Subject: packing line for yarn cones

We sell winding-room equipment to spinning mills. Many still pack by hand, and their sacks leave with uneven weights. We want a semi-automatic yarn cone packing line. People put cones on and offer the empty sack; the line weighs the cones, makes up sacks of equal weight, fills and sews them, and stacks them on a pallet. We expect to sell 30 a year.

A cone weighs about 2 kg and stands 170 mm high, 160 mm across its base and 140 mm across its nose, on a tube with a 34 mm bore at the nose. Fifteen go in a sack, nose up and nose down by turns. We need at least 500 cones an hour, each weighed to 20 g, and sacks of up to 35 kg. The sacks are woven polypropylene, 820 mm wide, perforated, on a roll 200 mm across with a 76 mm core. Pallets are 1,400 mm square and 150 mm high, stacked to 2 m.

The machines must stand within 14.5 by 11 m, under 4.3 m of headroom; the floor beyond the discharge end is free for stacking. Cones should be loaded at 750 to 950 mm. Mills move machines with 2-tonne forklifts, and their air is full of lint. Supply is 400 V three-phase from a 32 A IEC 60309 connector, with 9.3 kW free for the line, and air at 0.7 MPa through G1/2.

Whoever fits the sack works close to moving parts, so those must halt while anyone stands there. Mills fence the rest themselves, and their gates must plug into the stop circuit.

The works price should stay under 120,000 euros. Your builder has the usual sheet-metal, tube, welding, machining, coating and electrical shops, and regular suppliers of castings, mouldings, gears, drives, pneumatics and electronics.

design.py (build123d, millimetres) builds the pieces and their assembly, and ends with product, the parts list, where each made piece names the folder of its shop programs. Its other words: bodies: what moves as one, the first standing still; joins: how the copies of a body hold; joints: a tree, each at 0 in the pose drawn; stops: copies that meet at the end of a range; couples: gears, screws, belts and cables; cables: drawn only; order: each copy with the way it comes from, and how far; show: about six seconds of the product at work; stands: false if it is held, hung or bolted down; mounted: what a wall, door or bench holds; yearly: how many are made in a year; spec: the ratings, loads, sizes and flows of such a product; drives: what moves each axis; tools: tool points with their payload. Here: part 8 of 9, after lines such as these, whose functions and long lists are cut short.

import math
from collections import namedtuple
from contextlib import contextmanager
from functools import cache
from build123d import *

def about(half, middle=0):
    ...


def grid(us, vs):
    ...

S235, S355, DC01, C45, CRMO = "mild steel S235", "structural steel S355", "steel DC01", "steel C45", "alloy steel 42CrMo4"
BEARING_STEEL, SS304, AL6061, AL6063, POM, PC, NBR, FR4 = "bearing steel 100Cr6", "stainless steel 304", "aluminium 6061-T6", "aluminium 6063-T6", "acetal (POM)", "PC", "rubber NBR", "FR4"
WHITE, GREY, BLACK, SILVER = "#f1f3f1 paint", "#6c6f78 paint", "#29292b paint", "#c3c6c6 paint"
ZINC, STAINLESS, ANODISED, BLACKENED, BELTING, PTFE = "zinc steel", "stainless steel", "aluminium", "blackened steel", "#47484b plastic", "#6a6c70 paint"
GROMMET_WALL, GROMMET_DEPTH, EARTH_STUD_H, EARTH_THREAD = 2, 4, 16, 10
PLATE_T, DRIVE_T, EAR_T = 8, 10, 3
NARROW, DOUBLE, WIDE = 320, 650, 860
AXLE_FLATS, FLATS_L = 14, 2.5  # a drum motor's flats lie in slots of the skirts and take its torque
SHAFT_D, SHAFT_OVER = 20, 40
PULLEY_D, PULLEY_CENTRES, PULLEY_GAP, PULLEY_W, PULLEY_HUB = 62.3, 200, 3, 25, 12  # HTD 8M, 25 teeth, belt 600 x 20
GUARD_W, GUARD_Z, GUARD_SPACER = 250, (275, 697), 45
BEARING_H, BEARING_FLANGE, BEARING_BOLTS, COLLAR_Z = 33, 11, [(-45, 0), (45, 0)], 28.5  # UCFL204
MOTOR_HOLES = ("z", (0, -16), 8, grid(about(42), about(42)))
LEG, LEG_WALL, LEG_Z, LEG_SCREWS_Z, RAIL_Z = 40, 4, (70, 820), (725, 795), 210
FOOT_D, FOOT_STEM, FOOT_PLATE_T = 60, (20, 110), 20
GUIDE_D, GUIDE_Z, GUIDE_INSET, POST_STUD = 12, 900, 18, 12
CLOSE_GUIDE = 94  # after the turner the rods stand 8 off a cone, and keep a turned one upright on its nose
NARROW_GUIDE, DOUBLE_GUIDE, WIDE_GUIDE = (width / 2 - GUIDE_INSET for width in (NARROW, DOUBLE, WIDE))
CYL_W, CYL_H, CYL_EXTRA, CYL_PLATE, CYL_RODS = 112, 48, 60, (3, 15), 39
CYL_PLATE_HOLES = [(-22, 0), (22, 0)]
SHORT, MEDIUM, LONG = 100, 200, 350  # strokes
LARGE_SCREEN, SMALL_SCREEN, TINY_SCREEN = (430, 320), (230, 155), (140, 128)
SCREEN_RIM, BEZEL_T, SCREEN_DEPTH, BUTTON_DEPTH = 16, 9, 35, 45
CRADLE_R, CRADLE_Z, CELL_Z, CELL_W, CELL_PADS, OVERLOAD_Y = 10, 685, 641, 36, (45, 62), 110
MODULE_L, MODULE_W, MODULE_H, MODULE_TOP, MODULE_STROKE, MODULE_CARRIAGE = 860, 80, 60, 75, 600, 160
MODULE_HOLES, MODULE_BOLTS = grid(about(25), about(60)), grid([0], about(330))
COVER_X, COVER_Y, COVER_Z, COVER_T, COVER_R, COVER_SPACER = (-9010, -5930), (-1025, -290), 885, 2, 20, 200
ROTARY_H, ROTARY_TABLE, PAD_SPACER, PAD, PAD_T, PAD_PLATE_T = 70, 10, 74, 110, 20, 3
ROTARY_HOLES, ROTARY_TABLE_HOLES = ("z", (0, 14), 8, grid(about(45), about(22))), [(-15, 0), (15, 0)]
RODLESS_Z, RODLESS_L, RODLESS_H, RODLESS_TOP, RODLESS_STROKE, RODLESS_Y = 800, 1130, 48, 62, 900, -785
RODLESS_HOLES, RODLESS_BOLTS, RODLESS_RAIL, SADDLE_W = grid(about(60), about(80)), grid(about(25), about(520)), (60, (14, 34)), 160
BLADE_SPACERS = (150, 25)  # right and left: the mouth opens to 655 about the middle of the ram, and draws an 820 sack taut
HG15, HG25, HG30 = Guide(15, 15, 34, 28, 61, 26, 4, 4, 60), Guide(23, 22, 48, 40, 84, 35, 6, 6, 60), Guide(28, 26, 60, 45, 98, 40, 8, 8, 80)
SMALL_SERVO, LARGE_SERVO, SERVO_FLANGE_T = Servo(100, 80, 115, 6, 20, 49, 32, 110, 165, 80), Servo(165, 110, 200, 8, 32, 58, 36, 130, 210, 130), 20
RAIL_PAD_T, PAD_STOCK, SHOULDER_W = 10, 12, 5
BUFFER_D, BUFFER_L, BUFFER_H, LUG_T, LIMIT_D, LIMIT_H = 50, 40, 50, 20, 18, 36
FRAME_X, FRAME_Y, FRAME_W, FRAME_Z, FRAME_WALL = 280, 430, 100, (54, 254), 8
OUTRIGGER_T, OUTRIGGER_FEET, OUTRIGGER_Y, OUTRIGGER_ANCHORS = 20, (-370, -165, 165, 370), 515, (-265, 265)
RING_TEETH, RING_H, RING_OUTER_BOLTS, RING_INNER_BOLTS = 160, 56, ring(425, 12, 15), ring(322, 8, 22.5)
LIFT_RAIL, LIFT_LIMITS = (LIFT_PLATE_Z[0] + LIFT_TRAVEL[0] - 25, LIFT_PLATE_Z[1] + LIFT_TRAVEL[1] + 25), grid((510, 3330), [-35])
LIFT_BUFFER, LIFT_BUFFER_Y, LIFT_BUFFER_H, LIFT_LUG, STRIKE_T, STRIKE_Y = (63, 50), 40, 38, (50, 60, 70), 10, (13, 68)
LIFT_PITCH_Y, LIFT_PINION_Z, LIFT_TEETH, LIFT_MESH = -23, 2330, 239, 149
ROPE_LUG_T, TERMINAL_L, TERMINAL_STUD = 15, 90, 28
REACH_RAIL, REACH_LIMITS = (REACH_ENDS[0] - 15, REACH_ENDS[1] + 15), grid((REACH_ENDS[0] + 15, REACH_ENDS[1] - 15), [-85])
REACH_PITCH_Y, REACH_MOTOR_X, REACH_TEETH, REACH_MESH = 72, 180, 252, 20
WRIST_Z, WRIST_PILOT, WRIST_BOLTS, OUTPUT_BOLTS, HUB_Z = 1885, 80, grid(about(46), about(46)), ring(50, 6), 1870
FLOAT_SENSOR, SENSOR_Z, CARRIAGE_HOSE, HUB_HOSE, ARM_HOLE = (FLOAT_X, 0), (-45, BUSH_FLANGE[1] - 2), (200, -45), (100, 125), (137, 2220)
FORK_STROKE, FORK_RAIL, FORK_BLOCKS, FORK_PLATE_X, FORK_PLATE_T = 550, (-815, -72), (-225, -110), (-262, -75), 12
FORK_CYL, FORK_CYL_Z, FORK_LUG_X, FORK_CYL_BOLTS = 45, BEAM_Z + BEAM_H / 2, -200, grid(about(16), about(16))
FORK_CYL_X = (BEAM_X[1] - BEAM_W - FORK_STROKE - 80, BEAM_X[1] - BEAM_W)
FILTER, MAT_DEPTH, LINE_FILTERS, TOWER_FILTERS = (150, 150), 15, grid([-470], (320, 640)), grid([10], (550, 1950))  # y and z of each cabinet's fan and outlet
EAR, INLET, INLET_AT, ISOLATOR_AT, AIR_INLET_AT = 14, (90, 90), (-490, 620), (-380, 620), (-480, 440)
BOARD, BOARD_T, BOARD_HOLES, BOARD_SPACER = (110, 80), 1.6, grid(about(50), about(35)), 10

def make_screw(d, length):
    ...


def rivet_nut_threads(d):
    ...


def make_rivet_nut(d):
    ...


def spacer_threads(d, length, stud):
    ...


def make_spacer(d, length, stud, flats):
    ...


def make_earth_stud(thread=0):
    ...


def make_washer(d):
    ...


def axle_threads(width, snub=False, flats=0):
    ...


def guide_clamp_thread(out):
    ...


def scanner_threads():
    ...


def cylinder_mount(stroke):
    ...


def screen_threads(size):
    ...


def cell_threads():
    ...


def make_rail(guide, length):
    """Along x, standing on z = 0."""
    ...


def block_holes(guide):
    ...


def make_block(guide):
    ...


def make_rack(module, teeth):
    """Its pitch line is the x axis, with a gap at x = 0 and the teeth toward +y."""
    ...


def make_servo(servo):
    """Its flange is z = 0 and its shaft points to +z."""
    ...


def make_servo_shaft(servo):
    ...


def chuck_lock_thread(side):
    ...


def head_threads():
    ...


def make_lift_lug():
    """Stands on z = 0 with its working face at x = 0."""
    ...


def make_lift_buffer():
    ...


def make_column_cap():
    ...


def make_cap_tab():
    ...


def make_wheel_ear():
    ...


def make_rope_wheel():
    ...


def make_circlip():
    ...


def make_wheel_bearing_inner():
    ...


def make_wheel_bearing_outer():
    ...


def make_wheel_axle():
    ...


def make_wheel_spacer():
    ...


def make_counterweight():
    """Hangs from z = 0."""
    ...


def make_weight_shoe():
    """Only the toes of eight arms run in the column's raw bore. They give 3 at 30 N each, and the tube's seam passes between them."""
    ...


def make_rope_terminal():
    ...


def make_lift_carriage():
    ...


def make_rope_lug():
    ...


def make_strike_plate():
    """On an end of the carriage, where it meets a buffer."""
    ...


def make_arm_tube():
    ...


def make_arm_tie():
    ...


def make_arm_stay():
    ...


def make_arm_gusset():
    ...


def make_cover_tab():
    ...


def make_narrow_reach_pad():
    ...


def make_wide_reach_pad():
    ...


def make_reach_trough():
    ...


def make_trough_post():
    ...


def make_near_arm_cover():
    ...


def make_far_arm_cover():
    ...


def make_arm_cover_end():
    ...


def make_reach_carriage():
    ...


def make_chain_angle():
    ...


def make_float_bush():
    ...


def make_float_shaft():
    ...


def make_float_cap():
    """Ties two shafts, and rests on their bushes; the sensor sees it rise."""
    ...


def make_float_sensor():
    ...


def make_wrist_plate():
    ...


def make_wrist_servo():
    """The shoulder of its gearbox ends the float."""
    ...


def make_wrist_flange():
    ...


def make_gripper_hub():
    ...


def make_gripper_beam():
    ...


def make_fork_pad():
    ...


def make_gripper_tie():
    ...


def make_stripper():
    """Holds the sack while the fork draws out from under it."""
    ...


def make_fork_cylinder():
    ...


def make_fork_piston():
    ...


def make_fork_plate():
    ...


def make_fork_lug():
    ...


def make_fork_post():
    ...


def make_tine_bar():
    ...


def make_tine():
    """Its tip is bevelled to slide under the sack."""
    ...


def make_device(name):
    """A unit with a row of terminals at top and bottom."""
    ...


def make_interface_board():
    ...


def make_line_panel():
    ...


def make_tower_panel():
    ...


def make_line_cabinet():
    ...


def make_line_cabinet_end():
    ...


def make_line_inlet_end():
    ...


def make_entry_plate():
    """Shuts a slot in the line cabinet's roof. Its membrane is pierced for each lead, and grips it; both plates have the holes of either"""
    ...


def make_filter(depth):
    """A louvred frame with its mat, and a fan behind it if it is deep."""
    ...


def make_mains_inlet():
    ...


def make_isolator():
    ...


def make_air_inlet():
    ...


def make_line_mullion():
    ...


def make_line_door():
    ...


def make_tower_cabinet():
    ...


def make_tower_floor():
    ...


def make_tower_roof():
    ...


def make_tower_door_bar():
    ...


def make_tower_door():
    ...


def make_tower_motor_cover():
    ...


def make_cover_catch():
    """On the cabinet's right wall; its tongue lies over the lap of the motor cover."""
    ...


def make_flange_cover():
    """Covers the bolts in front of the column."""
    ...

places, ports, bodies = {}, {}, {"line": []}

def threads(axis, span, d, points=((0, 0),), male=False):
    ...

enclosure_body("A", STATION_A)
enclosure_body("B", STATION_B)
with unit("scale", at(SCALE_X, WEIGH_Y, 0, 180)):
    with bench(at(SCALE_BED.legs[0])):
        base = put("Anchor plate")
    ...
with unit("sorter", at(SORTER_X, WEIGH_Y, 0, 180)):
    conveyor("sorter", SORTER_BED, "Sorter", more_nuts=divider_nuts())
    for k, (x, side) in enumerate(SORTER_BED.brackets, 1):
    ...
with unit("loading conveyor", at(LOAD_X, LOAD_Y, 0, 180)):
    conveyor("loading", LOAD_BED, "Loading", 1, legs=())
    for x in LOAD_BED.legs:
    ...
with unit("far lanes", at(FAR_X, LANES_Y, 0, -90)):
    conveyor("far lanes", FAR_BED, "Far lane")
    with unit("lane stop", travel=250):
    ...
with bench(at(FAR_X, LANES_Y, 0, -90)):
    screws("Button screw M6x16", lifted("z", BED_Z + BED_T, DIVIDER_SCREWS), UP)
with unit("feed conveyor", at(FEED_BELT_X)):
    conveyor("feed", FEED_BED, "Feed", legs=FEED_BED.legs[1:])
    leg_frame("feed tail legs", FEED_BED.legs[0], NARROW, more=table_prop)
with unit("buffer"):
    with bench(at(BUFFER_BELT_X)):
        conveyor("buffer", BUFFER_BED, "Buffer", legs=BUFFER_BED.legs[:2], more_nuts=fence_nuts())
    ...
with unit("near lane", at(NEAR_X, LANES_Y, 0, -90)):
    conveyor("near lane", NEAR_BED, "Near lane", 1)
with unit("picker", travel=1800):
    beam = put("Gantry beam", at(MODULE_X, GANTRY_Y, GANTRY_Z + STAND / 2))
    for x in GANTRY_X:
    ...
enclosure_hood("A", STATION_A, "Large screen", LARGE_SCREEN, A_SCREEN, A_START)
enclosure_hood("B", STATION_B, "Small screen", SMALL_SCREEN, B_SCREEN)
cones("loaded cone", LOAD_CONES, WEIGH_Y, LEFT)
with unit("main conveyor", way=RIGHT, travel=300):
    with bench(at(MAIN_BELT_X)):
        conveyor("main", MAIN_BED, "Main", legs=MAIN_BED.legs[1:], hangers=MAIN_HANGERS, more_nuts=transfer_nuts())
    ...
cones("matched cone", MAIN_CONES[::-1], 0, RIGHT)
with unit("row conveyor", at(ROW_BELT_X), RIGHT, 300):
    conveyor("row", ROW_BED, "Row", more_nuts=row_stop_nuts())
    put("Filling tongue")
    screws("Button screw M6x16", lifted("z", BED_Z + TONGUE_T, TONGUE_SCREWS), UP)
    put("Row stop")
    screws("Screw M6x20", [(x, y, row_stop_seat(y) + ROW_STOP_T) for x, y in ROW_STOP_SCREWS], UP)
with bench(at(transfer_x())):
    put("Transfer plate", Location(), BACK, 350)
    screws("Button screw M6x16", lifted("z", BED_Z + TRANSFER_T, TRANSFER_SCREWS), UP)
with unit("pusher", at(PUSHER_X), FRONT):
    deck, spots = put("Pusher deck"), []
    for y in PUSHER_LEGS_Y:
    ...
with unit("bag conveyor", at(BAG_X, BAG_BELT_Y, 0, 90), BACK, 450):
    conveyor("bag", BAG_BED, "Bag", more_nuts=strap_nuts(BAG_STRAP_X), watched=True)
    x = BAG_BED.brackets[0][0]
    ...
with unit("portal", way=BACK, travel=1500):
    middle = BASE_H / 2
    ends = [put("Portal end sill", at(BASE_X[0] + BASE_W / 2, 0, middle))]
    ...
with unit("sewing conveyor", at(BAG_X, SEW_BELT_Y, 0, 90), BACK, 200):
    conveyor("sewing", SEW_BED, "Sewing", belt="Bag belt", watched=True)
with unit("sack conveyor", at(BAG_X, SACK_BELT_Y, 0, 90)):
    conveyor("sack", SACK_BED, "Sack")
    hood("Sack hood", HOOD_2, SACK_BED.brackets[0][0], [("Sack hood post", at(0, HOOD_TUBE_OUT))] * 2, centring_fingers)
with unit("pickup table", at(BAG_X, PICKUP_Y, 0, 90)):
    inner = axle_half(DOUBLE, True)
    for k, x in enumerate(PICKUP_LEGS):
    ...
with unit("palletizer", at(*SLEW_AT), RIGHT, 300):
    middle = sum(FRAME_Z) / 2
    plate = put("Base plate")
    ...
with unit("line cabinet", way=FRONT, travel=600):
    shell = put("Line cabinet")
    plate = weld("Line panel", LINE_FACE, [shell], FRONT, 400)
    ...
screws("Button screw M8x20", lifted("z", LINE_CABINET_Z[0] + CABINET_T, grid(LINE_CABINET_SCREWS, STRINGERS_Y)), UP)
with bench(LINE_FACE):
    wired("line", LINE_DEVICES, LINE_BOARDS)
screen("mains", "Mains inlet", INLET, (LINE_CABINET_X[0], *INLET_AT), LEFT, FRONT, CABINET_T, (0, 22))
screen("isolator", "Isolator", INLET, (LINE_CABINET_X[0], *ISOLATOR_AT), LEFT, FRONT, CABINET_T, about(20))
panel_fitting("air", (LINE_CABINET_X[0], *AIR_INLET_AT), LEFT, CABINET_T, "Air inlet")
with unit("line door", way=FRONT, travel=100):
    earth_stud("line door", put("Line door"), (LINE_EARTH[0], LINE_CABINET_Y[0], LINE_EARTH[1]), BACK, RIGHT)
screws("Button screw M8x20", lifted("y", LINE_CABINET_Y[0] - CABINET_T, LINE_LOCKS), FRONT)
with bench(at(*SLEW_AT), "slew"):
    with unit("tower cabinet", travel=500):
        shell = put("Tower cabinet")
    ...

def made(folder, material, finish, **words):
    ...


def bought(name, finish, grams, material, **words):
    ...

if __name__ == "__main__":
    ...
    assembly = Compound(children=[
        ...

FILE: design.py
        *[place * make_lift_lug() for place in places["Lift lug"]],  # Lift lug
        *[place * make_column_cap() for place in places["Column cap"]],  # Column cap
        *[place * make_cap_tab() for place in places["Cap tab"]],  # Cap tab
        *[place * make_wheel_ear() for place in places["Wheel ear"]],  # Wheel ear
        *[place * make_counterweight() for place in places["Counterweight"]],  # Counterweight
        *[place * make_rope_terminal() for place in places["Rope terminal"]],  # Rope terminal
        *[place * make_weight_shoe() for place in places["Weight shoe"]],  # Weight shoe
        *[place * make_screw(10, 30) for place in places["Screw M10x30"]],  # Screw M10x30
        *[place * make_rope_wheel() for place in places["Rope wheel"]],  # Rope wheel
        *[place * make_wheel_bearing_inner() for place in places["Wheel bearing inner"]],  # Wheel bearing inner
        *[place * make_wheel_bearing_outer() for place in places["Wheel bearing outer"]],  # Wheel bearing outer
        *[place * make_circlip() for place in places["Circlip"]],  # Circlip
        *[place * make_wheel_axle() for place in places["Wheel axle"]],  # Wheel axle
        *[place * make_wheel_spacer() for place in places["Wheel spacer"]],  # Wheel spacer
        *[place * make_rail(HG30, LIFT_RAIL[1] - LIFT_RAIL[0]) for place in places["Lift rail"]],  # Lift rail
        *[place * make_block(HG30) for place in places["Block 30"]],  # Block 30
        *[place * make_rack(3, LIFT_TEETH) for place in places["Lift rack"]],  # Lift rack
        *[place * make_lift_buffer() for place in places["Lift buffer"]],  # Lift buffer
        *[place * make_washer(16) for place in places["Washer M16"]],  # Washer M16
        *[place * make_screw(16, 40) for place in places["Screw M16x40"]],  # Screw M16x40
        *[place * make_lift_carriage() for place in places["Lift carriage"]],  # Lift carriage
        *[place * make_rope_lug() for place in places["Rope lug"]],  # Rope lug
        *[place * make_strike_plate() for place in places["Strike plate"]],  # Strike plate
        *[place * make_arm_tube() for place in places["Arm tube"]],  # Arm tube
        *[place * make_arm_tie() for place in places["Arm tie"]],  # Arm tie
        *[place * make_arm_gusset() for place in places["Arm gusset"]],  # Arm gusset
        *[place * make_arm_stay() for place in places["Arm stay"]],  # Arm stay
        *[place * make_cover_tab() for place in places["Cover tab"]],  # Cover tab
        *[place * make_trough_post() for place in places["Trough post"]],  # Trough post
        *[place * make_narrow_reach_pad() for place in places["Narrow reach pad"]],  # Narrow reach pad
        *[place * make_wide_reach_pad() for place in places["Wide reach pad"]],  # Wide reach pad
        *[place * make_reach_trough() for place in places["Reach trough"]],  # Reach trough
        *[place * make_servo(LARGE_SERVO) for place in places["Lift servo"]],  # Lift servo
        *[place * make_servo_shaft(LARGE_SERVO) for place in places["Lift servo shaft"]],  # Lift servo shaft
        *[place * make_rail(HG25, REACH_RAIL[1] - REACH_RAIL[0]) for place in places["Reach rail"]],  # Reach rail
        *[place * make_rack(2, REACH_TEETH) for place in places["Reach rack"]],  # Reach rack
        *[place * make_reach_carriage() for place in places["Reach carriage"]],  # Reach carriage
        *[place * make_chain_angle() for place in places["Chain angle"]],  # Chain angle
        *[place * make_earth_stud(EARTH_THREAD) for place in places["Earth post"]],  # Earth post
        *[place * make_float_bush() for place in places["Float bush"]],  # Float bush
        *[place * make_screw(5, 20) for place in places["Screw M5x20"]],  # Screw M5x20
        *[place * make_float_sensor() for place in places["Float sensor"]],  # Float sensor
        *[place * make_wrist_plate() for place in places["Wrist plate"]],  # Wrist plate
        *[place * make_wrist_servo() for place in places["Wrist servo"]],  # Wrist servo
        *[place * make_wrist_flange() for place in places["Wrist flange"]],  # Wrist flange
        *[place * make_float_shaft() for place in places["Float shaft"]],  # Float shaft
        *[place * make_float_cap() for place in places["Float cap"]],  # Float cap
        *[place * make_gripper_hub() for place in places["Gripper hub"]],  # Gripper hub
        *[place * make_gripper_beam() for place in places["Gripper beam"]],  # Gripper beam
        *[place * make_fork_pad() for place in places["Fork pad"]],  # Fork pad
        *[place * make_gripper_tie() for place in places["Gripper tie"]],  # Gripper tie
        *[place * make_stripper() for place in places["Stripper"]],  # Stripper
        *[place * make_rivet_nut(4) for place in places["Rivet nut M4"]],  # Rivet nut M4
        *[place * make_fork_cylinder() for place in places["Fork cylinder"]],  # Fork cylinder
        *[place * make_fork_piston() for place in places["Fork piston"]],  # Fork piston
        *[place * make_rail(HG15, FORK_RAIL[1] - FORK_RAIL[0]) for place in places["Fork rail"]],  # Fork rail
        *[place * make_block(HG15) for place in places["Block 15"]],  # Block 15
        *[place * make_screw(4, 16) for place in places["Screw M4x16"]],  # Screw M4x16
        *[place * make_fork_plate() for place in places["Fork plate"]],  # Fork plate
        *[place * make_fork_lug() for place in places["Fork lug"]],  # Fork lug
        *[place * make_fork_post() for place in places["Fork post"]],  # Fork post
        *[place * make_tine_bar() for place in places["Tine bar"]],  # Tine bar
        *[place * make_tine() for place in places["Tine"]],  # Tine
        *[place * make_near_arm_cover() for place in places["Near arm cover"]],  # Near arm cover
        *[place * make_far_arm_cover() for place in places["Far arm cover"]],  # Far arm cover
        *[place * make_arm_cover_end() for place in places["Arm cover end"]],  # Arm cover end
        *[place * make_line_cabinet() for place in places["Line cabinet"]],  # Line cabinet
        *[place * make_line_panel() for place in places["Line panel"]],  # Line panel
        *[place * make_line_inlet_end() for place in places["Line inlet end"]],  # Line inlet end
        *[place * make_line_cabinet_end() for place in places["Line cabinet end"]],  # Line cabinet end
        *[place * make_line_mullion() for place in places["Line mullion"]],  # Line mullion
        *[place * make_entry_plate() for place in places["Entry plate"]],  # Entry plate
        *[place * make_filter(SCREEN_DEPTH) for place in places["Filter fan"]],  # Filter fan
        *[place * make_filter(MAT_DEPTH) for place in places["Outlet filter"]],  # Outlet filter
        *[place * make_device("Main switch") for place in places["Main switch"]],  # Main switch
        *[place * make_device("Contactor") for place in places["Contactor"]],  # Contactor
        *[place * make_device("Safety relay") for place in places["Safety relay"]],  # Safety relay
        *[place * make_device("Power supply") for place in places["Power supply"]],  # Power supply
        *[place * make_device("Controller") for place in places["Controller"]],  # Controller
        *[place * make_device("Starter bank") for place in places["Starter bank"]],  # Starter bank
        *[place * make_device("Servo drive") for place in places["Servo drive"]],  # Servo drive
        *[place * make_device("Earth bar") for place in places["Earth bar"]],  # Earth bar
        *[place * make_device("Valve island") for place in places["Valve island"]],  # Valve island
        *[place * make_device("Air unit") for place in places["Air unit"]],  # Air unit
        *[place * make_device("Breakers") for place in places["Breakers"]],  # Breakers
        *[place * make_device("Feed breaker") for place in places["Feed breaker"]],  # Feed breaker
        *[place * make_device("Control breaker") for place in places["Control breaker"]],  # Control breaker
        *[place * make_device("Terminal strip") for place in places["Terminal strip"]],  # Terminal strip
        *[place * make_screw(4, 8) for place in places["Screw M4x8"]],  # Screw M4x8
        *[place * make_spacer(3, BOARD_SPACER, 6, 5.5) for place in places["Board spacer"]],  # Board spacer
        *[place * make_interface_board() for place in places["Interface board"]],  # Interface board
        *[place * make_screw(3, 6) for place in places["Screw M3x6"]],  # Screw M3x6
        *[place * make_mains_inlet() for place in places["Mains inlet"]],  # Mains inlet
        *[place * make_isolator() for place in places["Isolator"]],  # Isolator
        *[place * make_air_inlet() for place in places["Air inlet"]],  # Air inlet
        *[place * make_line_door() for place in places["Line door"]],  # Line door
        *[place * make_tower_cabinet() for place in places["Tower cabinet"]],  # Tower cabinet
        *[place * make_tower_panel() for place in places["Tower panel"]],  # Tower panel
        *[place * make_tower_floor() for place in places["Tower floor"]],  # Tower floor
        *[place * make_tower_roof() for place in places["Tower roof"]],  # Tower roof
        *[place * make_tower_door_bar() for place in places["Tower door bar"]],  # Tower door bar
        *[place * make_device("Fork valve") for place in places["Fork valve"]],  # Fork valve
        *[place * make_device("Large servo drive") for place in places["Large servo drive"]],  # Large servo drive
        *[place * make_tower_door() for place in places["Tower door"]],  # Tower door
        *[place * make_tower_motor_cover() for place in places["Tower motor cover"]],  # Tower motor cover
        *[place * make_cover_catch() for place in places["Cover catch"]],  # Cover catch
        *[place * make_flange_cover() for place in places["Flange cover"]],  # Flange cover
    ])

product = {
    "name": "Semi-automatic yarn cone packing line",
    "yearly": 30,
    "pieces": {
        "Station A front": made("station_a_front", DC01, WHITE),
        "Station A back": made("station_a_back", DC01, WHITE),
        "Hood tab": made("hood_tab", S235, WHITE),
        "Corner plate": made("corner_plate", S235, WHITE),
        "Station B front": made("station_b_front", DC01, WHITE),
        "Station B back": made("station_b_back", DC01, WHITE),
        "Anchor plate": made("anchor_plate", S235, SILVER),
        "Scale post": made("scale_post", S235, SILVER),
        "Scale seat": made("scale_seat", S235, SILVER, threads=threads("z", (CELL_Z - PLATE_T, CELL_Z), 8, grid([0], about(OVERLOAD_Y)))),
        "Scale cradle": made("scale_cradle", S235, GREY),
        "Scale bed": made("scale_bed", S235, GREY),
        "Jack lug": made("jack_lug", S235, GREY),
        "Sorter bed": made("sorter_bed", S235, GREY),
        "Narrow rail": made("narrow_rail", S235, SILVER),
        "Leg": made("leg", S235, SILVER),
        "Foot plate": made("foot_plate", S235, SILVER, threads=threads("z", (LEG_Z[0] - FOOT_PLATE_T, LEG_Z[0]), 16)),
        "Sorter shelf": made("sorter_shelf", S235, GREY),
        "Sorter paddle": made("sorter_paddle", POM, "#f2f2ee plastic"),
        "Loading bed": made("loading_bed", S235, GREY),
        "Double drum shaft": made("double_drum_shaft", S355, ZINC),
        "Drum disc": made("drum_disc", S235, ZINC),
        "Double drum": made("double_drum", S235, ZINC),
        "Bearing plate": made("bearing_plate", S235, BLACK),
        "Drive lug": made("drive_lug", S235, BLACK),
        "Motor plate": made("motor_plate", S235, BLACK),
        "Drive guard": made("drive_guard", DC01, BLACK),
        "Narrow nip guard": made("narrow_nip_guard", DC01, BLACK),
        "Double nip guard": made("double_nip_guard", DC01, BLACK),
        "Wide nip guard": made("wide_nip_guard", DC01, BLACK),
        "Guide rod 2800": made("guide_rod_2800", SS304, STAINLESS),
        "Loading cross rail": made("loading_cross_rail", S235, SILVER),
        "Short leg": made("short_leg", S235, SILVER),
        "Stub leg": made("stub_leg", S235, SILVER),
        "Merge plough": made("merge_plough", S235, WHITE),
        "Far lane bed": made("far_lane_bed", S235, GREY),
        "Double rail": made("double_rail", S235, SILVER),
        "Guide rod 3600": made("guide_rod_3600", SS304, STAINLESS),
        "Guide rod 3800": made("guide_rod_3800", SS304, STAINLESS),
        "Lane stop": made("lane_stop", SS304, STAINLESS),
        "Lane nest": made("lane_nest", SS304, STAINLESS),
        "Lane divider": made("lane_divider", SS304, STAINLESS),
        "Divider foot": made("divider_foot", SS304, STAINLESS),
        "Feed bed": made("feed_bed", S235, GREY),
        "Narrow drum shaft": made("narrow_drum_shaft", S355, ZINC),
        "Narrow drum": made("narrow_drum", S235, ZINC),
        "Guide rod 1500": made("guide_rod_1500", SS304, STAINLESS),
        "Prop rail": made("prop_rail", S235, SILVER),
        "Prop post": made("prop_post", S235, SILVER),
        "Buffer bed": made("buffer_bed", S235, GREY),
        "Table deck": made("table_deck", S235, SILVER),
        "Deck rail": made("deck_rail", S235, SILVER),
        "Table leg": made("table_leg", S235, SILVER),
        "Table rail": made("table_rail", S235, SILVER),
        "Table stringer": made("table_stringer", S235, SILVER),
        "Buffer fence": made("buffer_fence", SS304, STAINLESS),
        "Pocket": made("pocket", SS304, "#7d8087 paint"),
        "Table cover": made("table_cover", DC01, WHITE),
        "Table cover end": made("table_cover_end", DC01, WHITE),
        "Near lane bed": made("near_lane_bed", S235, GREY),
        "Gantry beam": made("gantry_beam", S235, SILVER),
        "Gantry post": made("gantry_post", S235, SILVER),
        "Cross plate": made("cross_plate", AL6061, ANODISED),
        "Picker bracket": made("picker_bracket", S235, GREY),
        "Station A hood front": made("station_a_hood_front", DC01, WHITE),
        "Station A hood back": made("station_a_hood_back", DC01, WHITE),
        "Station A roof": made("station_a_roof", DC01, WHITE),
        "Station B hood front": made("station_b_hood_front", DC01, WHITE),
        "Station B hood back": made("station_b_hood_back", DC01, WHITE),
        "Station B roof": made("station_b_roof", DC01, WHITE),
        "Main bed": made("main_bed", S235, GREY),
        "Cable hanger": made("cable_hanger", S235, BLACK),
        "Turner web": made("turner_web", S235, BLACK),
        "Turner side": made("turner_side", S235, BLACK),
        "Turner tie": made("turner_tie", S235, BLACK),
        "Turner bearer": made("turner_bearer", S235, BLACK),
        "Turner post": made("turner_post", S235, BLACK),
        "Turner foot": made("turner_foot", S235, BLACK),
        "Turner beam": made("turner_beam", S235, BLACK),
        "Turner arm": made("turner_arm", S235, GREY),
        "Jaw foot": made("jaw_foot", S235, GREY),
        "Pad spacer": made("pad_spacer", AL6061, ANODISED),
        "Pad plate": made("pad_plate", SS304, STAINLESS),
        "Pad": made("pad", NBR, "#e3e39a rubber"),
        "Row bed": made("row_bed", S235, GREY),
        "Row stop": made("row_stop", SS304, STAINLESS),
        "Sack pad plate": made("sack_pad_plate", S235, GREY),
        "Filling tongue": made("filling_tongue", S235, PTFE),
        "Scanner plate": made("scanner_plate", S235, SILVER),
        "Transfer plate": made("transfer_plate", S235, PTFE),
        "Pusher deck": made("pusher_deck", S235, SILVER),
        "Pusher rail": made("pusher_rail", S235, SILVER),
        "Pusher back": made("pusher_back", DC01, SILVER),
        "Ram": made("ram", SS304, STAINLESS),
        "Left wing": made("left_wing", SS304, STAINLESS),
        "Right wing": made("right_wing", SS304, STAINLESS),
        "Centre plate": made("centre_plate", SS304, STAINLESS),
        "Pusher front": made("pusher_front", DC01, WHITE),
        "Pusher side": made("pusher_side", DC01, WHITE),
        "Pusher roof": made("pusher_roof", DC01, WHITE),
        "Pusher window": made("pusher_window", PC, "#8c8f9a plastic"),
        "Bag bed": made("bag_bed", S235, GREY),
        "Sewing bed": made("sewing_bed", S235, GREY),
        "Wide drum shaft": made("wide_drum_shaft", S355, ZINC),
        "Wide drum": made("wide_drum", S235, ZINC),
        "Wide rail": made("wide_rail", S235, SILVER),
        "Guide rod 1100": made("guide_rod_1100", SS304, STAINLESS),
        "Bag hood": made("bag_hood", DC01, WHITE),
        "Bag hood end": made("bag_hood_end", DC01, WHITE),
        "Right hood post": made("right_hood_post", DC01, WHITE),
        "Hood shelf": made("hood_shelf", S235, WHITE),
        "Left hood post": made("left_hood_post", DC01, WHITE),
        "Mirrored spreader blade": made("mirrored_spreader_blade", SS304, STAINLESS),
        "Spreader blade": made("spreader_blade", SS304, STAINLESS),
        "Bridge frame": made("bridge_frame", S235, PTFE),
        "Bridge bed": made("bridge_bed", S235, GREY),
        "Portal end sill": made("portal_end_sill", S235, BLACK),
        "Portal sill": made("portal_sill", S235, BLACK),
        "Track": made("track", S235, BLACK),
        "Front traverse pad": made("front_traverse_pad", S235, BLACK),
        "Rear traverse pad": made("rear_traverse_pad", S235, BLACK),
        "Traverse trough": made("traverse_trough", S235, BLACK),
        "Short chain bracket": made("short_chain_bracket", S235, BLACK),
        "Floor tie": made("floor_tie", S235, BLACK),
        "Front post": made("front_post", S235, BLACK),
        "Rear post": made("rear_post", S235, BLACK),
        "Clamp seat": made("clamp_seat", S235, BLACK),
        "Anvil": made("anvil", S235, BLACK),
        "Stop lug": made("stop_lug", S235, BLACK),
        "Sewing carriage": made("sewing_carriage", S235, WHITE),
        "Sewing stand": made("sewing_stand", S235, WHITE),
        "Stand door": made("stand_door", DC01, WHITE),
        "Long chain bracket": made("long_chain_bracket", S235, BLACK),
        "Sewing table": made("sewing_table", S235, WHITE),
        "Spool pole": made("spool_pole", S235, BLACK),
        "Spool tray": made("spool_tray", S235, WHITE),
        "Spool pin": made("spool_pin", S355, SILVER),
        "Small pinion": made("small_pinion", CRMO, BLACKENED),
        "Anvil deck": made("anvil_deck", S235, PTFE),
        "Clamp beam": made("clamp_beam", S235, BLACK),
        "Clamp pad": made("clamp_pad", NBR, "black rubber"),
        "Roll motor plate": made("roll_motor_plate", S235, BLACK),
        "Roll end plate": made("roll_end_plate", S235, BLACK),
        "Roll bar": made("roll_bar", S235, ZINC),
        "Roll cone": made("roll_cone", AL6061, ANODISED),
        "Left pillar": made("left_pillar", DC01, WHITE),
        "Front band": made("front_band", DC01, WHITE),
        "Rear band": made("rear_band", DC01, WHITE),
        "Right pillar": made("right_pillar", DC01, WHITE),
        "Pillar hatch": made("pillar_hatch", DC01, WHITE),
        "Left pillar cap": made("left_pillar_cap", DC01, WHITE),
        "Right pillar cap": made("right_pillar_cap", DC01, WHITE),
        "Sack bed": made("sack_bed", S235, GREY),
        "Sack hood": made("sack_hood", DC01, WHITE),
        "Sack hood end": made("sack_hood_end", DC01, WHITE),
        "Sack hood post": made("sack_hood_post", S235, WHITE),
        "Centring finger": made("centring_finger", DC01, WHITE),
        "Pickup rail": made("pickup_rail", S235, SILVER),
        "Pickup leg": made("pickup_leg", S235, SILVER),
        "Pickup side": made("pickup_side", S235, GREY),
        "Sack stop": made("sack_stop", SS304, STAINLESS),
        "Base plate": made("base_plate", S235, SILVER),
        "Base side": made("base_side", S235, SILVER),
        "Base end": made("base_end", S235, SILVER),
        "Outrigger": made("outrigger", S235, SILVER, threads=threads("z", (FRAME_Z[0] - OUTRIGGER_T, FRAME_Z[0]), 16, grid(OUTRIGGER_FEET, [OUTRIGGER_Y]))),
        "Turntable": made("turntable", S355, BLACK),
        "Gear guard": made("gear_guard", DC01, BLACK),
        "Large pinion": made("large_pinion", CRMO, BLACKENED),
        "Column": made("column", S355, GREY),
        "Column flange": made("column_flange", S355, GREY),
        "Rail pad": made("rail_pad", S235, GREY),
        "Upper rail pad": made("upper_rail_pad", S235, GREY),
        "Lift lug": made("lift_lug", S235, GREY),
        "Column cap": made("column_cap", S235, GREY),
        "Cap tab": made("cap_tab", S235, GREY),
        "Wheel ear": made("wheel_ear", S235, GREY),
        "Counterweight": made("counterweight", S235, BLACK),
        "Weight shoe": made("weight_shoe", POM, "#f2f2ee plastic"),
        "Rope wheel": made("rope_wheel", C45, BLACKENED),
        "Wheel axle": made("wheel_axle", C45, BLACKENED),
        "Wheel spacer": made("wheel_spacer", C45, BLACKENED),
        "Lift carriage": made("lift_carriage", S355, BLACK),
        "Rope lug": made("rope_lug", S355, BLACK),
        "Strike plate": made("strike_plate", S355, BLACK),
        "Arm tube": made("arm_tube", S235, GREY),
        "Arm tie": made("arm_tie", S235, GREY),
        "Arm gusset": made("arm_gusset", S235, GREY),
        "Arm stay": made("arm_stay", S235, GREY),
        "Cover tab": made("cover_tab", S235, GREY),
        "Trough post": made("trough_post", S235, GREY),
        "Narrow reach pad": made("narrow_reach_pad", S235, GREY),
        "Wide reach pad": made("wide_reach_pad", S235, GREY),
        "Reach trough": made("reach_trough", S235, BLACK),
        "Reach carriage": made("reach_carriage", AL6061, ANODISED),
        "Chain angle": made("chain_angle", S235, BLACK),
        "Wrist plate": made("wrist_plate", AL6061, ANODISED),
        "Float shaft": made("float_shaft", BEARING_STEEL, "steel"),
        "Float cap": made("float_cap", S235, ZINC),
        "Gripper hub": made("gripper_hub", AL6061, SILVER),
        "Gripper beam": made("gripper_beam", AL6063, SILVER),
        "Fork pad": made("fork_pad", AL6061, SILVER),
        "Gripper tie": made("gripper_tie", AL6063, SILVER),
        "Stripper": made("stripper", AL6061, GREY),
        "Fork plate": made("fork_plate", AL6061, SILVER),
        "Fork lug": made("fork_lug", AL6061, SILVER),
        "Fork post": made("fork_post", AL6063, SILVER),
        "Tine bar": made("tine_bar", AL6063, SILVER),
        "Tine": made("tine", AL6061, GREY),
        "Near arm cover": made("near_arm_cover", DC01, WHITE),
        "Far arm cover": made("far_arm_cover", DC01, WHITE),
        "Arm cover end": made("arm_cover_end", DC01, WHITE),
        "Line cabinet": made("line_cabinet", DC01, WHITE),
        "Line panel": made("line_panel", S235, WHITE),
        "Line inlet end": made("line_inlet_end", DC01, WHITE),
        "Line cabinet end": made("line_cabinet_end", DC01, WHITE),
        "Line mullion": made("line_mullion", S235, WHITE),
        "Interface board": made("interface_board", FR4, "green plastic"),
        "Line door": made("line_door", DC01, WHITE),
        "Tower cabinet": made("tower_cabinet", DC01, WHITE),
        "Tower panel": made("tower_panel", S235, WHITE),
        "Tower floor": made("tower_floor", S235, WHITE),
        "Tower roof": made("tower_roof", DC01, WHITE),
        "Tower door bar": made("tower_door_bar", S235, WHITE),
        "Tower door": made("tower_door", DC01, WHITE),
        "Tower motor cover": made("tower_motor_cover", DC01, WHITE),
        "Cover catch": bought("swivel catch 70 x 20 for a cabinet cover", "zinc steel", 90, "zinc"),
        "Flange cover": made("flange_cover", DC01, WHITE),
        "Earth stud": bought("weld-on earthing boss 30 with stud M6, two ring lugs and nuts", "zinc steel", 40, "steel"),
        "Rivet nut M6": bought("blind rivet nut M6, knurled, flush head", "zinc steel", 3.5, "steel", threads=rivet_nut_threads(6)),
        "Load cell": bought("single-point load cell 30 kg, 2 mV/V, class C3", "aluminium", 450, "aluminium",
            threads=[hole for holes in cell_threads() for hole in threads(*holes)]),
        "Narrow drum motor axle": bought("drum motor 80 x 260, 40 W 400 V, 0.3 m/s", "steel", 3150, "steel", threads=axle_threads(NARROW, flats=FLATS_L)),
        "Narrow drum motor": bought("drum motor 80 x 260, 40 W 400 V, 0.3 m/s", "black rubber", 1400, "steel"),
        "Narrow roller axle": bought("conveyor roller 80 x 260, sealed 6202 bearings", "steel", 450, "steel", threads=axle_threads(NARROW)),
        "Narrow roller": bought("conveyor roller 80 x 260, sealed 6202 bearings", "zinc steel", 1400, "steel"),
        "Scale belt": bought("PVC conveyor belt 220 x 3, laced, 780 long", BELTING, 600, "rubber"),
        "Sorter belt": bought("PVC conveyor belt 220 x 3, laced, 2680 long", BELTING, 2000, "rubber"),
        "Rivet nut M8": bought("blind rivet nut M8, knurled, flush head", "zinc steel", 5.5, "steel", threads=rivet_nut_threads(8)),

        "Levelling foot": bought("levelling foot M16 x 90 with anchor lug", "zinc steel", 420, "steel", threads=threads("z", FOOT_STEM, 16, male=True)),
        "Long cylinder": bought("guided air cylinder 32 x 350, cushions, wipers and two reed switches", "aluminium", 3700, "aluminium", threads=threads(*cylinder_mount(LONG))),
        "Long slide": bought("guided air cylinder 32 x 350, cushions, wipers and two reed switches", "steel", 2800, "steel",
            threads=threads("z", CYL_PLATE[::-1], 8, CYL_PLATE_HOLES)),
        "Flange bearing": bought("flange bearing unit UCFL204, sealed", "dark grey paint", 330, "cast iron"),
        "Bearing insert": bought("flange bearing unit UCFL204, sealed", "steel", 120, "steel", threads=threads("y", (14.5, SHAFT_D / 2), 6, [(0, COLLAR_Z)])),
        "Gearmotor": bought("geared motor 0.25 kW 400 V three-phase, 20:1, 70 rpm, IP54", "black paint", 6800, "aluminium", threads=threads(*MOTOR_HOLES)),
        "Gearmotor shaft": bought("geared motor 0.25 kW 400 V three-phase, 20:1, 70 rpm, IP54", "steel", 230, "steel"),
        "Key 6": bought("parallel key DIN 6885 A 6x6x25", "steel", 7, "steel"),
        "Pulley": bought("timing pulley HTD 25-8M-20, bore 20 with keyway", "blackened steel", 620, "steel", threads=threads("y", (20, SHAFT_D / 2), 6,
            [(0, PULLEY_W + PULLEY_HUB / 2)])),
        "Timing belt": bought("timing belt HTD 600-8M-20", "black rubber", 60, "rubber"),
        "Guard spacer": bought("hexagon spacer M6 x 45, male and female", "zinc steel", 30, "steel", threads=spacer_threads(6, GUARD_SPACER, 8)),
        "Double snub axle": bought("conveyor roller 50 x 590, sealed 6202 bearings", "steel", 860, "steel", threads=axle_threads(DOUBLE, True)),
        "Double snub": bought("conveyor roller 50 x 590, sealed 6202 bearings", "zinc steel", 1300, "steel"),
        "Double roller axle": bought("conveyor roller 80 x 590, sealed 6202 bearings", "steel", 900, "steel", threads=axle_threads(DOUBLE)),
        "Double roller": bought("conveyor roller 80 x 590, sealed 6202 bearings", "zinc steel", 2800, "steel"),
        "Loading belt": bought("PVC conveyor belt 550 x 3, laced, 6920 long", BELTING, 13000, "rubber"),
        "Photo-eye": bought("diffuse photo-eye 24 V PNP with M8 plug, on a post with M6 stud", "black plastic", 40, "ABS", threads=threads("z", (0, -POST_STUD), 6, male=True)),
        "Guide post": bought("guide rail clamp for 12 mm rod, on a post with M6 stud", "stainless steel", 90, "stainless steel",
            threads=threads("z", (0, -POST_STUD), 6, male=True) + threads(*guide_clamp_thread(0))),
        "Guide bracket": bought("guide rail clamp for 12 mm rod, on a cranked post with M6 stud", "stainless steel", 200, "stainless steel",
            threads=threads("z", (0, -POST_STUD), 6, male=True) + threads(*guide_clamp_thread(NARROW_GUIDE - CLOSE_GUIDE))),
        "Double drum motor axle": bought("drum motor 80 x 590, 120 W 400 V, 0.3 m/s", "steel", 4300, "steel", threads=axle_threads(DOUBLE, flats=FLATS_L)),
        "Double drum motor": bought("drum motor 80 x 590, 120 W 400 V, 0.3 m/s", "black rubber", 2800, "steel"),
        "Far lane belt": bought("PVC conveyor belt 550 x 3, laced, 7400 long", BELTING, 14000, "rubber"),
        "Small grommet": bought("rubber grommet for a 30 mm hole", "black rubber", 3, "rubber"),
        "Narrow snub axle": bought("conveyor roller 50 x 260, sealed 6202 bearings", "steel", 430, "steel", threads=axle_threads(NARROW, True)),
        "Narrow snub": bought("conveyor roller 50 x 260, sealed 6202 bearings", "zinc steel", 650, "steel"),
        "Feed belt": bought("PVC conveyor belt 220 x 3, laced, 4210 long", BELTING, 3200, "rubber"),
        "Field box": bought("field box IP54 with terminals, fieldbus node and six 5/2 valves with pressure regulators, 24 V", "black paint", 2300, "aluminium"),
        "Scanner": bought("safety laser scanner 24 V 7 W, 275 degrees, 3 m, two OSSD outputs", "dark grey paint", 1150, "aluminium", threads=threads(*scanner_threads())),
        "Stop box": bought("emergency stop box IP65, two NC contacts, each in series with one channel of an M12 socket for a guard; open while the socket is empty", "#e2c11c plastic", 380, "ABS"),
        "Buffer belt": bought("PVC conveyor belt 220 x 3, laced, 8370 long", BELTING, 6300, "rubber"),
        "Cover spacer": bought("hexagon spacer M6 x 200, male and female", "zinc steel", 220, "steel", threads=spacer_threads(6, COVER_SPACER, POST_STUD)),
        "Near lane belt": bought("PVC conveyor belt 220 x 3, laced, 8410 long", BELTING, 6400, "rubber"),
        "Linear module": bought("belt-driven linear actuator 80 x 600 with servo motor 200 W, absolute encoder", "aluminium", 7500, "aluminium",
            threads=threads("y", (0, 14), 6, MODULE_HOLES) + threads("y", (0, 14), 8, MODULE_BOLTS)),
        "Module carriage": bought("belt-driven linear actuator 80 x 600 with servo motor 200 W, absolute encoder", "black paint", 950, "aluminium",
            threads=threads("y", (MODULE_TOP, MODULE_TOP - 12), 6, MODULE_HOLES)),
        "Short cylinder": bought("guided air cylinder 32 x 100, cushions, wipers and two reed switches", "aluminium", 1700, "aluminium", threads=threads(*cylinder_mount(SHORT))),
        "Short slide": bought("guided air cylinder 32 x 100, cushions, wipers and two reed switches", "steel", 1200, "steel",
            threads=threads("z", CYL_PLATE[::-1], 8, CYL_PLATE_HOLES)),
        "Cone gripper": bought("air gripper with two fingers for 34 mm tubes, cylinder 20 x 8, check valve", "aluminium", 330, "aluminium"),
        "Gripper finger": bought("air gripper with two fingers for 34 mm tubes, cylinder 20 x 8, check valve", "steel", 70, "steel"),
        "Large screen": bought("touch panel 17 inch, 24 V 25 W, Ethernet", "#1d1f20 plastic", 4200, "ABS", threads=threads(*screen_threads(LARGE_SCREEN))),
        "Stop button": bought("emergency stop button 22 mm, two NC contacts", "#c8201a plastic", 40, "ABS", threads=threads("z", (0, -14), 22, male=True)),
        "Button nut": bought("ring nut M22 x 1.5", "black plastic", 3, "ABS", threads=threads("z", (0, 7), 22)),
        "Start button": bought("push button 22 mm, flush, one NO contact", "stainless steel", 35, "stainless steel", threads=threads("z", (0, -14), 22, male=True)),
        "Small screen": bought("touch panel 7 inch, 24 V 8 W, Ethernet", "#1d1f20 plastic", 900, "ABS", threads=threads(*screen_threads(SMALL_SCREEN))),
        "Yarn cone": bought("yarn cone 2 kg on a 170 mm paper tube", "#f4f4f0 plastic", 2080, "fabric", prop=True),
        "Main belt": bought("PVC conveyor belt 220 x 3, laced, 8220 long", BELTING, 6200, "rubber"),
        "Rotary actuator": bought("rack-and-pinion rotary air cylinder, 180 deg, 7 N m, two shock absorbers and end switches", "#3a3c40 paint", 1700, "aluminium", threads=threads(*ROTARY_HOLES)),
        "Rotary table": bought("rack-and-pinion rotary air cylinder, 180 deg, 7 N m, two shock absorbers and end switches", "steel", 400, "steel",
            threads=threads("z", (ROTARY_H + ROTARY_TABLE, ROTARY_H + 1), 6, ROTARY_TABLE_HOLES)),
        "Row belt": bought("PVC conveyor belt 220 x 3, laced, 2710 long", BELTING, 2100, "rubber"),
        "Short edge strip": bought("rubber edge protector for a slot 170 x 70", "black rubber", 12, "rubber"),
        "Rodless cylinder": bought("rodless air cylinder 40 x 900 with heavy guide on two ball rails, 1100 N m, cushions and two reed switches", "aluminium", 11500, "aluminium",
            threads=threads("y", (0, 13), 8, RODLESS_BOLTS)),
        "Rodless carriage": bought("rodless air cylinder 40 x 900 with heavy guide on two ball rails, 1100 N m, cushions and two reed switches", "black paint", 3300, "aluminium",
            threads=threads("y", (RODLESS_TOP, RODLESS_TOP - 12), 8, RODLESS_HOLES)),
        "Tiny screen": bought("touch panel 5 inch, 24 V 5 W, Ethernet", "#1d1f20 plastic", 450, "ABS", threads=threads(*screen_threads(TINY_SCREEN))),
        "Wide snub axle": bought("conveyor roller 50 x 800, sealed 6202 bearings", "steel", 1161, "steel", threads=axle_threads(WIDE, True)),
        "Wide snub": bought("conveyor roller 50 x 800, sealed 6202 bearings", "zinc steel", 1755, "steel"),
        "Wide roller axle": bought("conveyor roller 80 x 800, sealed 6202 bearings", "steel", 1215, "steel", threads=axle_threads(WIDE)),
        "Wide roller": bought("conveyor roller 80 x 800, sealed 6202 bearings", "zinc steel", 3780, "steel"),
        "Bag belt": bought("PVC conveyor belt 760 x 3, laced, 3450 long", BELTING, 9000, "rubber"),
        "Long blade spacer": bought("hexagon spacer M8 x 150, male and female", "zinc steel", 290, "steel", threads=spacer_threads(8, BLADE_SPACERS[0], 10)),
        "Short blade spacer": bought("hexagon spacer M8 x 25, male and female", "zinc steel", 45, "steel", threads=spacer_threads(8, BLADE_SPACERS[1], 10)),
        "Wide drum motor axle": bought("drum motor 80 x 800, 120 W 400 V, 0.3 m/s", "steel", 4735, "steel", threads=axle_threads(WIDE, flats=FLATS_L)),
        "Wide drum motor": bought("drum motor 80 x 800, 120 W 400 V, 0.3 m/s", "black rubber", 3780, "steel"),
        "Bridge belt": bought("PVC conveyor belt 760 x 3, laced, 760 long", BELTING, 2000, "rubber"),
        "Traverse rail": bought("linear guide HGR25 with sealed blocks HGH25CA", "steel", 5800, "steel"),
        "Block 25": bought("linear guide HGR25 with sealed blocks HGH25CA", "steel", 510, "steel", threads=threads(*block_holes(HG25))),
        "Jaw rail": bought("linear guide HGR25 with sealed blocks HGH25CA", "steel", 620, "steel"),
        "Traverse rack": bought("gear rack module 2, 20 x 20, hardened, 248 teeth", "blackened steel", 4300, "steel"),
        "Small servo": bought("servo motor 0.75 kW 3000 rpm, 24 V brake, absolute encoder, with planetary gearbox 10:1", "black paint", 6800, "steel"),
        "Small servo shaft": bought("servo motor 0.75 kW 3000 rpm, 24 V brake, absolute encoder, with planetary gearbox 10:1", "steel", 240, "steel"),
        "Sewing head": bought("bag-closing sewing head, double chain stitch, with infeed, hot-knife top trimmer, thread cutter and motor 0.37 kW 400 V", "#9a9c9c paint", 32000, "cast iron", threads=threads(*head_threads())),
        "Sewing handwheel": bought("bag-closing sewing head, double chain stitch, with infeed, hot-knife top trimmer, thread cutter and motor 0.37 kW 400 V", "steel", 1700, "steel"),
        "Rubber buffer": bought("cellular polyurethane buffer 50 x 40, 100 J, with M8 stud", "black rubber", 70, "rubber", threads=threads("x", (0, -12), 8, [(0, BUFFER_H)], male=True)),
        "Limit switch": bought("inductive limit switch 18 mm, range 12 mm, 24 V PNP NC, with M6 stud", "nickel", 50, "brass", threads=threads("z", (0, 2 - RAIL_PAD_T), 6, male=True)),
        "Sack pad": bought("rubber buffer 40 x 16 with M8 stud", "black rubber", 35, "rubber", threads=threads("z", (0, -12), 8, male=True)),
        "Medium cylinder": bought("guided air cylinder 32 x 200, cushions, wipers, rod lock and two reed switches", "aluminium", 2500, "aluminium",
            threads=threads(*cylinder_mount(MEDIUM))),
        "Medium slide": bought("guided air cylinder 32 x 200, cushions, wipers, rod lock and two reed switches", "steel", 1850, "steel",
            threads=threads("z", CYL_PLATE[::-1], 8, CYL_PLATE_HOLES)),
        "Driven chuck spindle": bought("flange chuck for a 30 mm square bar, shut by a cross screw, with 20 mm keyed shaft", "steel", 1450, "steel",
            threads=threads(*chuck_lock_thread(1))),
        "Driven chuck": bought("flange chuck for a 30 mm square bar, shut by a cross screw, with 20 mm keyed shaft", "dark grey paint", 1400, "cast iron"),
        "Idle chuck spindle": bought("flange chuck for a 30 mm square bar, shut by a cross screw", "steel", 1330, "steel",
            threads=threads(*chuck_lock_thread(-1))),
        "Idle chuck": bought("flange chuck for a 30 mm square bar, shut by a cross screw", "dark grey paint", 1400, "cast iron"),
        "Fabric roll": bought("roll of woven polypropylene sacks, sewn at the bottom and perforated, 820 wide on a 76 mm core", "#c9cb8e plastic", 13000, "PP", prop=True),
        "Large grommet": bought("rubber grommet for a 60 mm hole", "black rubber", 5, "rubber"),
        "Thread spool": bought("spool of 20s polyester bag thread, 5 kg", "#f1f0ee plastic", 5000, "fabric", prop=True),
        "Sack belt": bought("PVC conveyor belt 760 x 3, laced, 6930 long", BELTING, 17800, "rubber"),
        "Motor roller axle": bought("motor roller 50 x 590, 24 V 40 W, 0.3 m/s", "steel", 1860, "steel", threads=axle_threads(DOUBLE, True)),
        "Motor roller": bought("motor roller 50 x 590, 24 V 40 W, 0.3 m/s", "zinc steel", 1300, "steel"),
        "Slew servo": bought("servo motor 1.5 kW 3000 rpm, 24 V brake, absolute encoder, with planetary gearbox 50:1", "black paint", 16000, "steel"),
        "Slew servo shaft": bought("servo motor 1.5 kW 3000 rpm, 24 V brake, absolute encoder, with planetary gearbox 50:1", "steel", 660, "steel"),
        "Key 10": bought("parallel key DIN 6885 A 10x8x40", "steel", 24, "steel"),
        "Slewing ring gear": bought("sealed four-point slewing bearing 486 x 285 x 56, outer gear module 3, 160 teeth", "blackened steel", 24000, "steel",
            threads=threads("z", (0, 28), 12, RING_OUTER_BOLTS)),
        "Slewing ring race": bought("sealed four-point slewing bearing 486 x 285 x 56, outer gear module 3, 160 teeth", "blackened steel", 18000, "steel"),
        "Rope terminal": bought("swage stud M12 for 8 mm wire rope", "stainless steel", 130, "stainless steel", threads=threads("z", (0, -TERMINAL_STUD), 12, male=True)),
        "Circlip": bought("circlip DIN 472 47 x 1.75", "blackened steel", 7.5, "spring steel", flexible=True),
        "Lift rail": bought("linear guide HGR30 with sealed blocks HGH30CA", "steel", 12850, "steel"),
        "Block 30": bought("linear guide HGR30 with sealed blocks HGH30CA", "steel", 880, "steel", threads=threads(*block_holes(HG30))),
        "Lift rack": bought("gear rack module 3, 30 x 30, hardened, 239 teeth", "blackened steel", 14050, "steel"),
        "Lift buffer": bought("cellular polyurethane buffer 63 x 50, 250 J, with M10 stud", "black rubber", 130, "rubber",
            threads=threads("x", (0, -14), 10, [(0, LIFT_BUFFER_H)], male=True)),
        "Lift servo": bought("servo motor 1.5 kW 3000 rpm, 24 V brake, absolute encoder, with planetary gearbox 15:1", "black paint", 16000, "steel"),
        "Lift servo shaft": bought("servo motor 1.5 kW 3000 rpm, 24 V brake, absolute encoder, with planetary gearbox 15:1", "steel", 660, "steel"),
        "Reach rail": bought("linear guide HGR25 with sealed blocks HGH25CA", "steel", 6050, "steel"),
        "Reach rack": bought("gear rack module 2, 20 x 20, hardened, 252 teeth", "blackened steel", 4400, "steel"),
        "Earth post": bought("screw-in earthing stud M6 with serrated flange, two ring lugs and nuts", "zinc steel", 42, "steel",
            threads=threads("z", (0, -EARTH_THREAD), 6, male=True)),
        "Float bush": bought("flanged linear ball bush LMF25LUU", "steel", 540, "steel"),
        "Float sensor": bought("inductive sensor M12, 24 V PNP", "nickel", 30, "brass", threads=threads("z", (0, SENSOR_Z[0]), 12, male=True)),
        "Wrist servo": bought("servo motor 0.4 kW 3000 rpm, absolute encoder, with planetary gearbox 40:1, flange output on a cross-roller bearing", "black paint", 5200, "steel"),
        "Wrist flange": bought("servo motor 0.4 kW 3000 rpm, absolute encoder, with planetary gearbox 40:1, flange output on a cross-roller bearing", "steel", 850, "steel",
            threads=threads("z", (HUB_Z, HUB_Z + 12), 6, OUTPUT_BOLTS)),
        "Rivet nut M4": bought("blind rivet nut M4, knurled, flush head", "zinc steel", 1.2, "steel", threads=rivet_nut_threads(4)),
        "Fork cylinder": bought("air cylinder ISO 15552 32 x 550, cushions, check valve and two reed switches", "#3a3c40 paint", 2100, "aluminium", threads=threads("x", (FORK_CYL_X[1], FORK_CYL_X[1] - 16), 6, FORK_CYL_BOLTS)),
        "Fork piston": bought("air cylinder ISO 15552 32 x 550, cushions, check valve and two reed switches", "steel", 680, "steel",
            threads=threads("x", (FORK_LUG_X, FORK_LUG_X + 16), 8)),
        "Fork rail": bought("linear guide HGR15 with sealed blocks HGH15CA", "steel", 1050, "steel"),
        "Block 15": bought("linear guide HGR15 with sealed blocks HGH15CA", "steel", 180, "steel", threads=threads(*block_holes(HG15))),
        "Entry plate": bought("membrane cable entry plate IP54 for a slot 270 x 80", "black rubber", 130, "rubber"),
        "Filter fan": bought("filter fan 150 x 150, 24 V 5 W, 60 m3/h, IP54", "#d9d9d4 plastic", 450, "ABS", threads=threads(*screen_threads(FILTER))),
        "Outlet filter": bought("outlet filter 150 x 150, IP54", "#d9d9d4 plastic", 180, "ABS", threads=threads(*screen_threads(FILTER))),
        "Main switch": bought("main switch and circuit breaker 400 V 32 A, four poles", "#d9d9d4 plastic", 520, "ABS"),
        "Contactor": bought("safety contactor 400 V 32 A, coil 24 V", "#8e9094 plastic", 380, "ABS"),
        "Safety relay": bought("two-channel safety relay 24 V", "#e2c11c plastic", 200, "ABS"),
        "Power supply": bought("power supply 400 V to 24 V, 20 A, with input fuses and current limit", "aluminium", 1100, "aluminium"),
        "Controller": bought("PLC 24 V with fieldbus, inputs, outputs and weighing module", "#3c4a56 plastic", 700, "ABS"),
        "Starter bank": bought("fifteen reversing soft starters 400 V 2.4 A with fuses and overload trips, on one busbar", "#56725c plastic", 3200, "ABS"),
        "Servo drive": bought("servo amplifier 400 V, 0.75 kW, 9 A peak, safe torque off, brake output", "#2c2e31 plastic", 1400, "aluminium"),
        "Earth bar": bought("ten earth terminals on a rail", "#8fb02a plastic", 180, "PA6"),
        "Valve island": bought("valve island, ten 5/2 valves and a pressure regulator, 24 V, fieldbus", "#b9bcc0 plastic", 1600, "aluminium"),
        "Air unit": bought("filter, regulator and dump valve G1/2, 24 V", "#b9bcc0 plastic", 1300, "aluminium"),
        "Breakers": bought("two circuit breakers 400 V 10 A, three poles", "#d9d9d4 plastic", 700, "ABS"),
        "Feed breaker": bought("circuit breaker 400 V 20 A, four poles", "#d9d9d4 plastic", 480, "ABS"),
        "Control breaker": bought("circuit breaker 400 V 6 A, two poles", "#d9d9d4 plastic", 240, "ABS"),
        "Terminal strip": bought("sixteen double terminals 24 V with fuses 4 A", "#8e9094 plastic", 260, "PA6"),
        "Board spacer": bought("hexagon spacer M3 x 10, male and female", "brass", 2, "brass", threads=spacer_threads(3, BOARD_SPACER, 6)),
        "Mains inlet": bought("panel inlet IEC 60309, 400 V 32 A, 3P+N+PE", "#c8201a plastic", 260, "PA6", threads=threads(*screen_threads(INLET))),
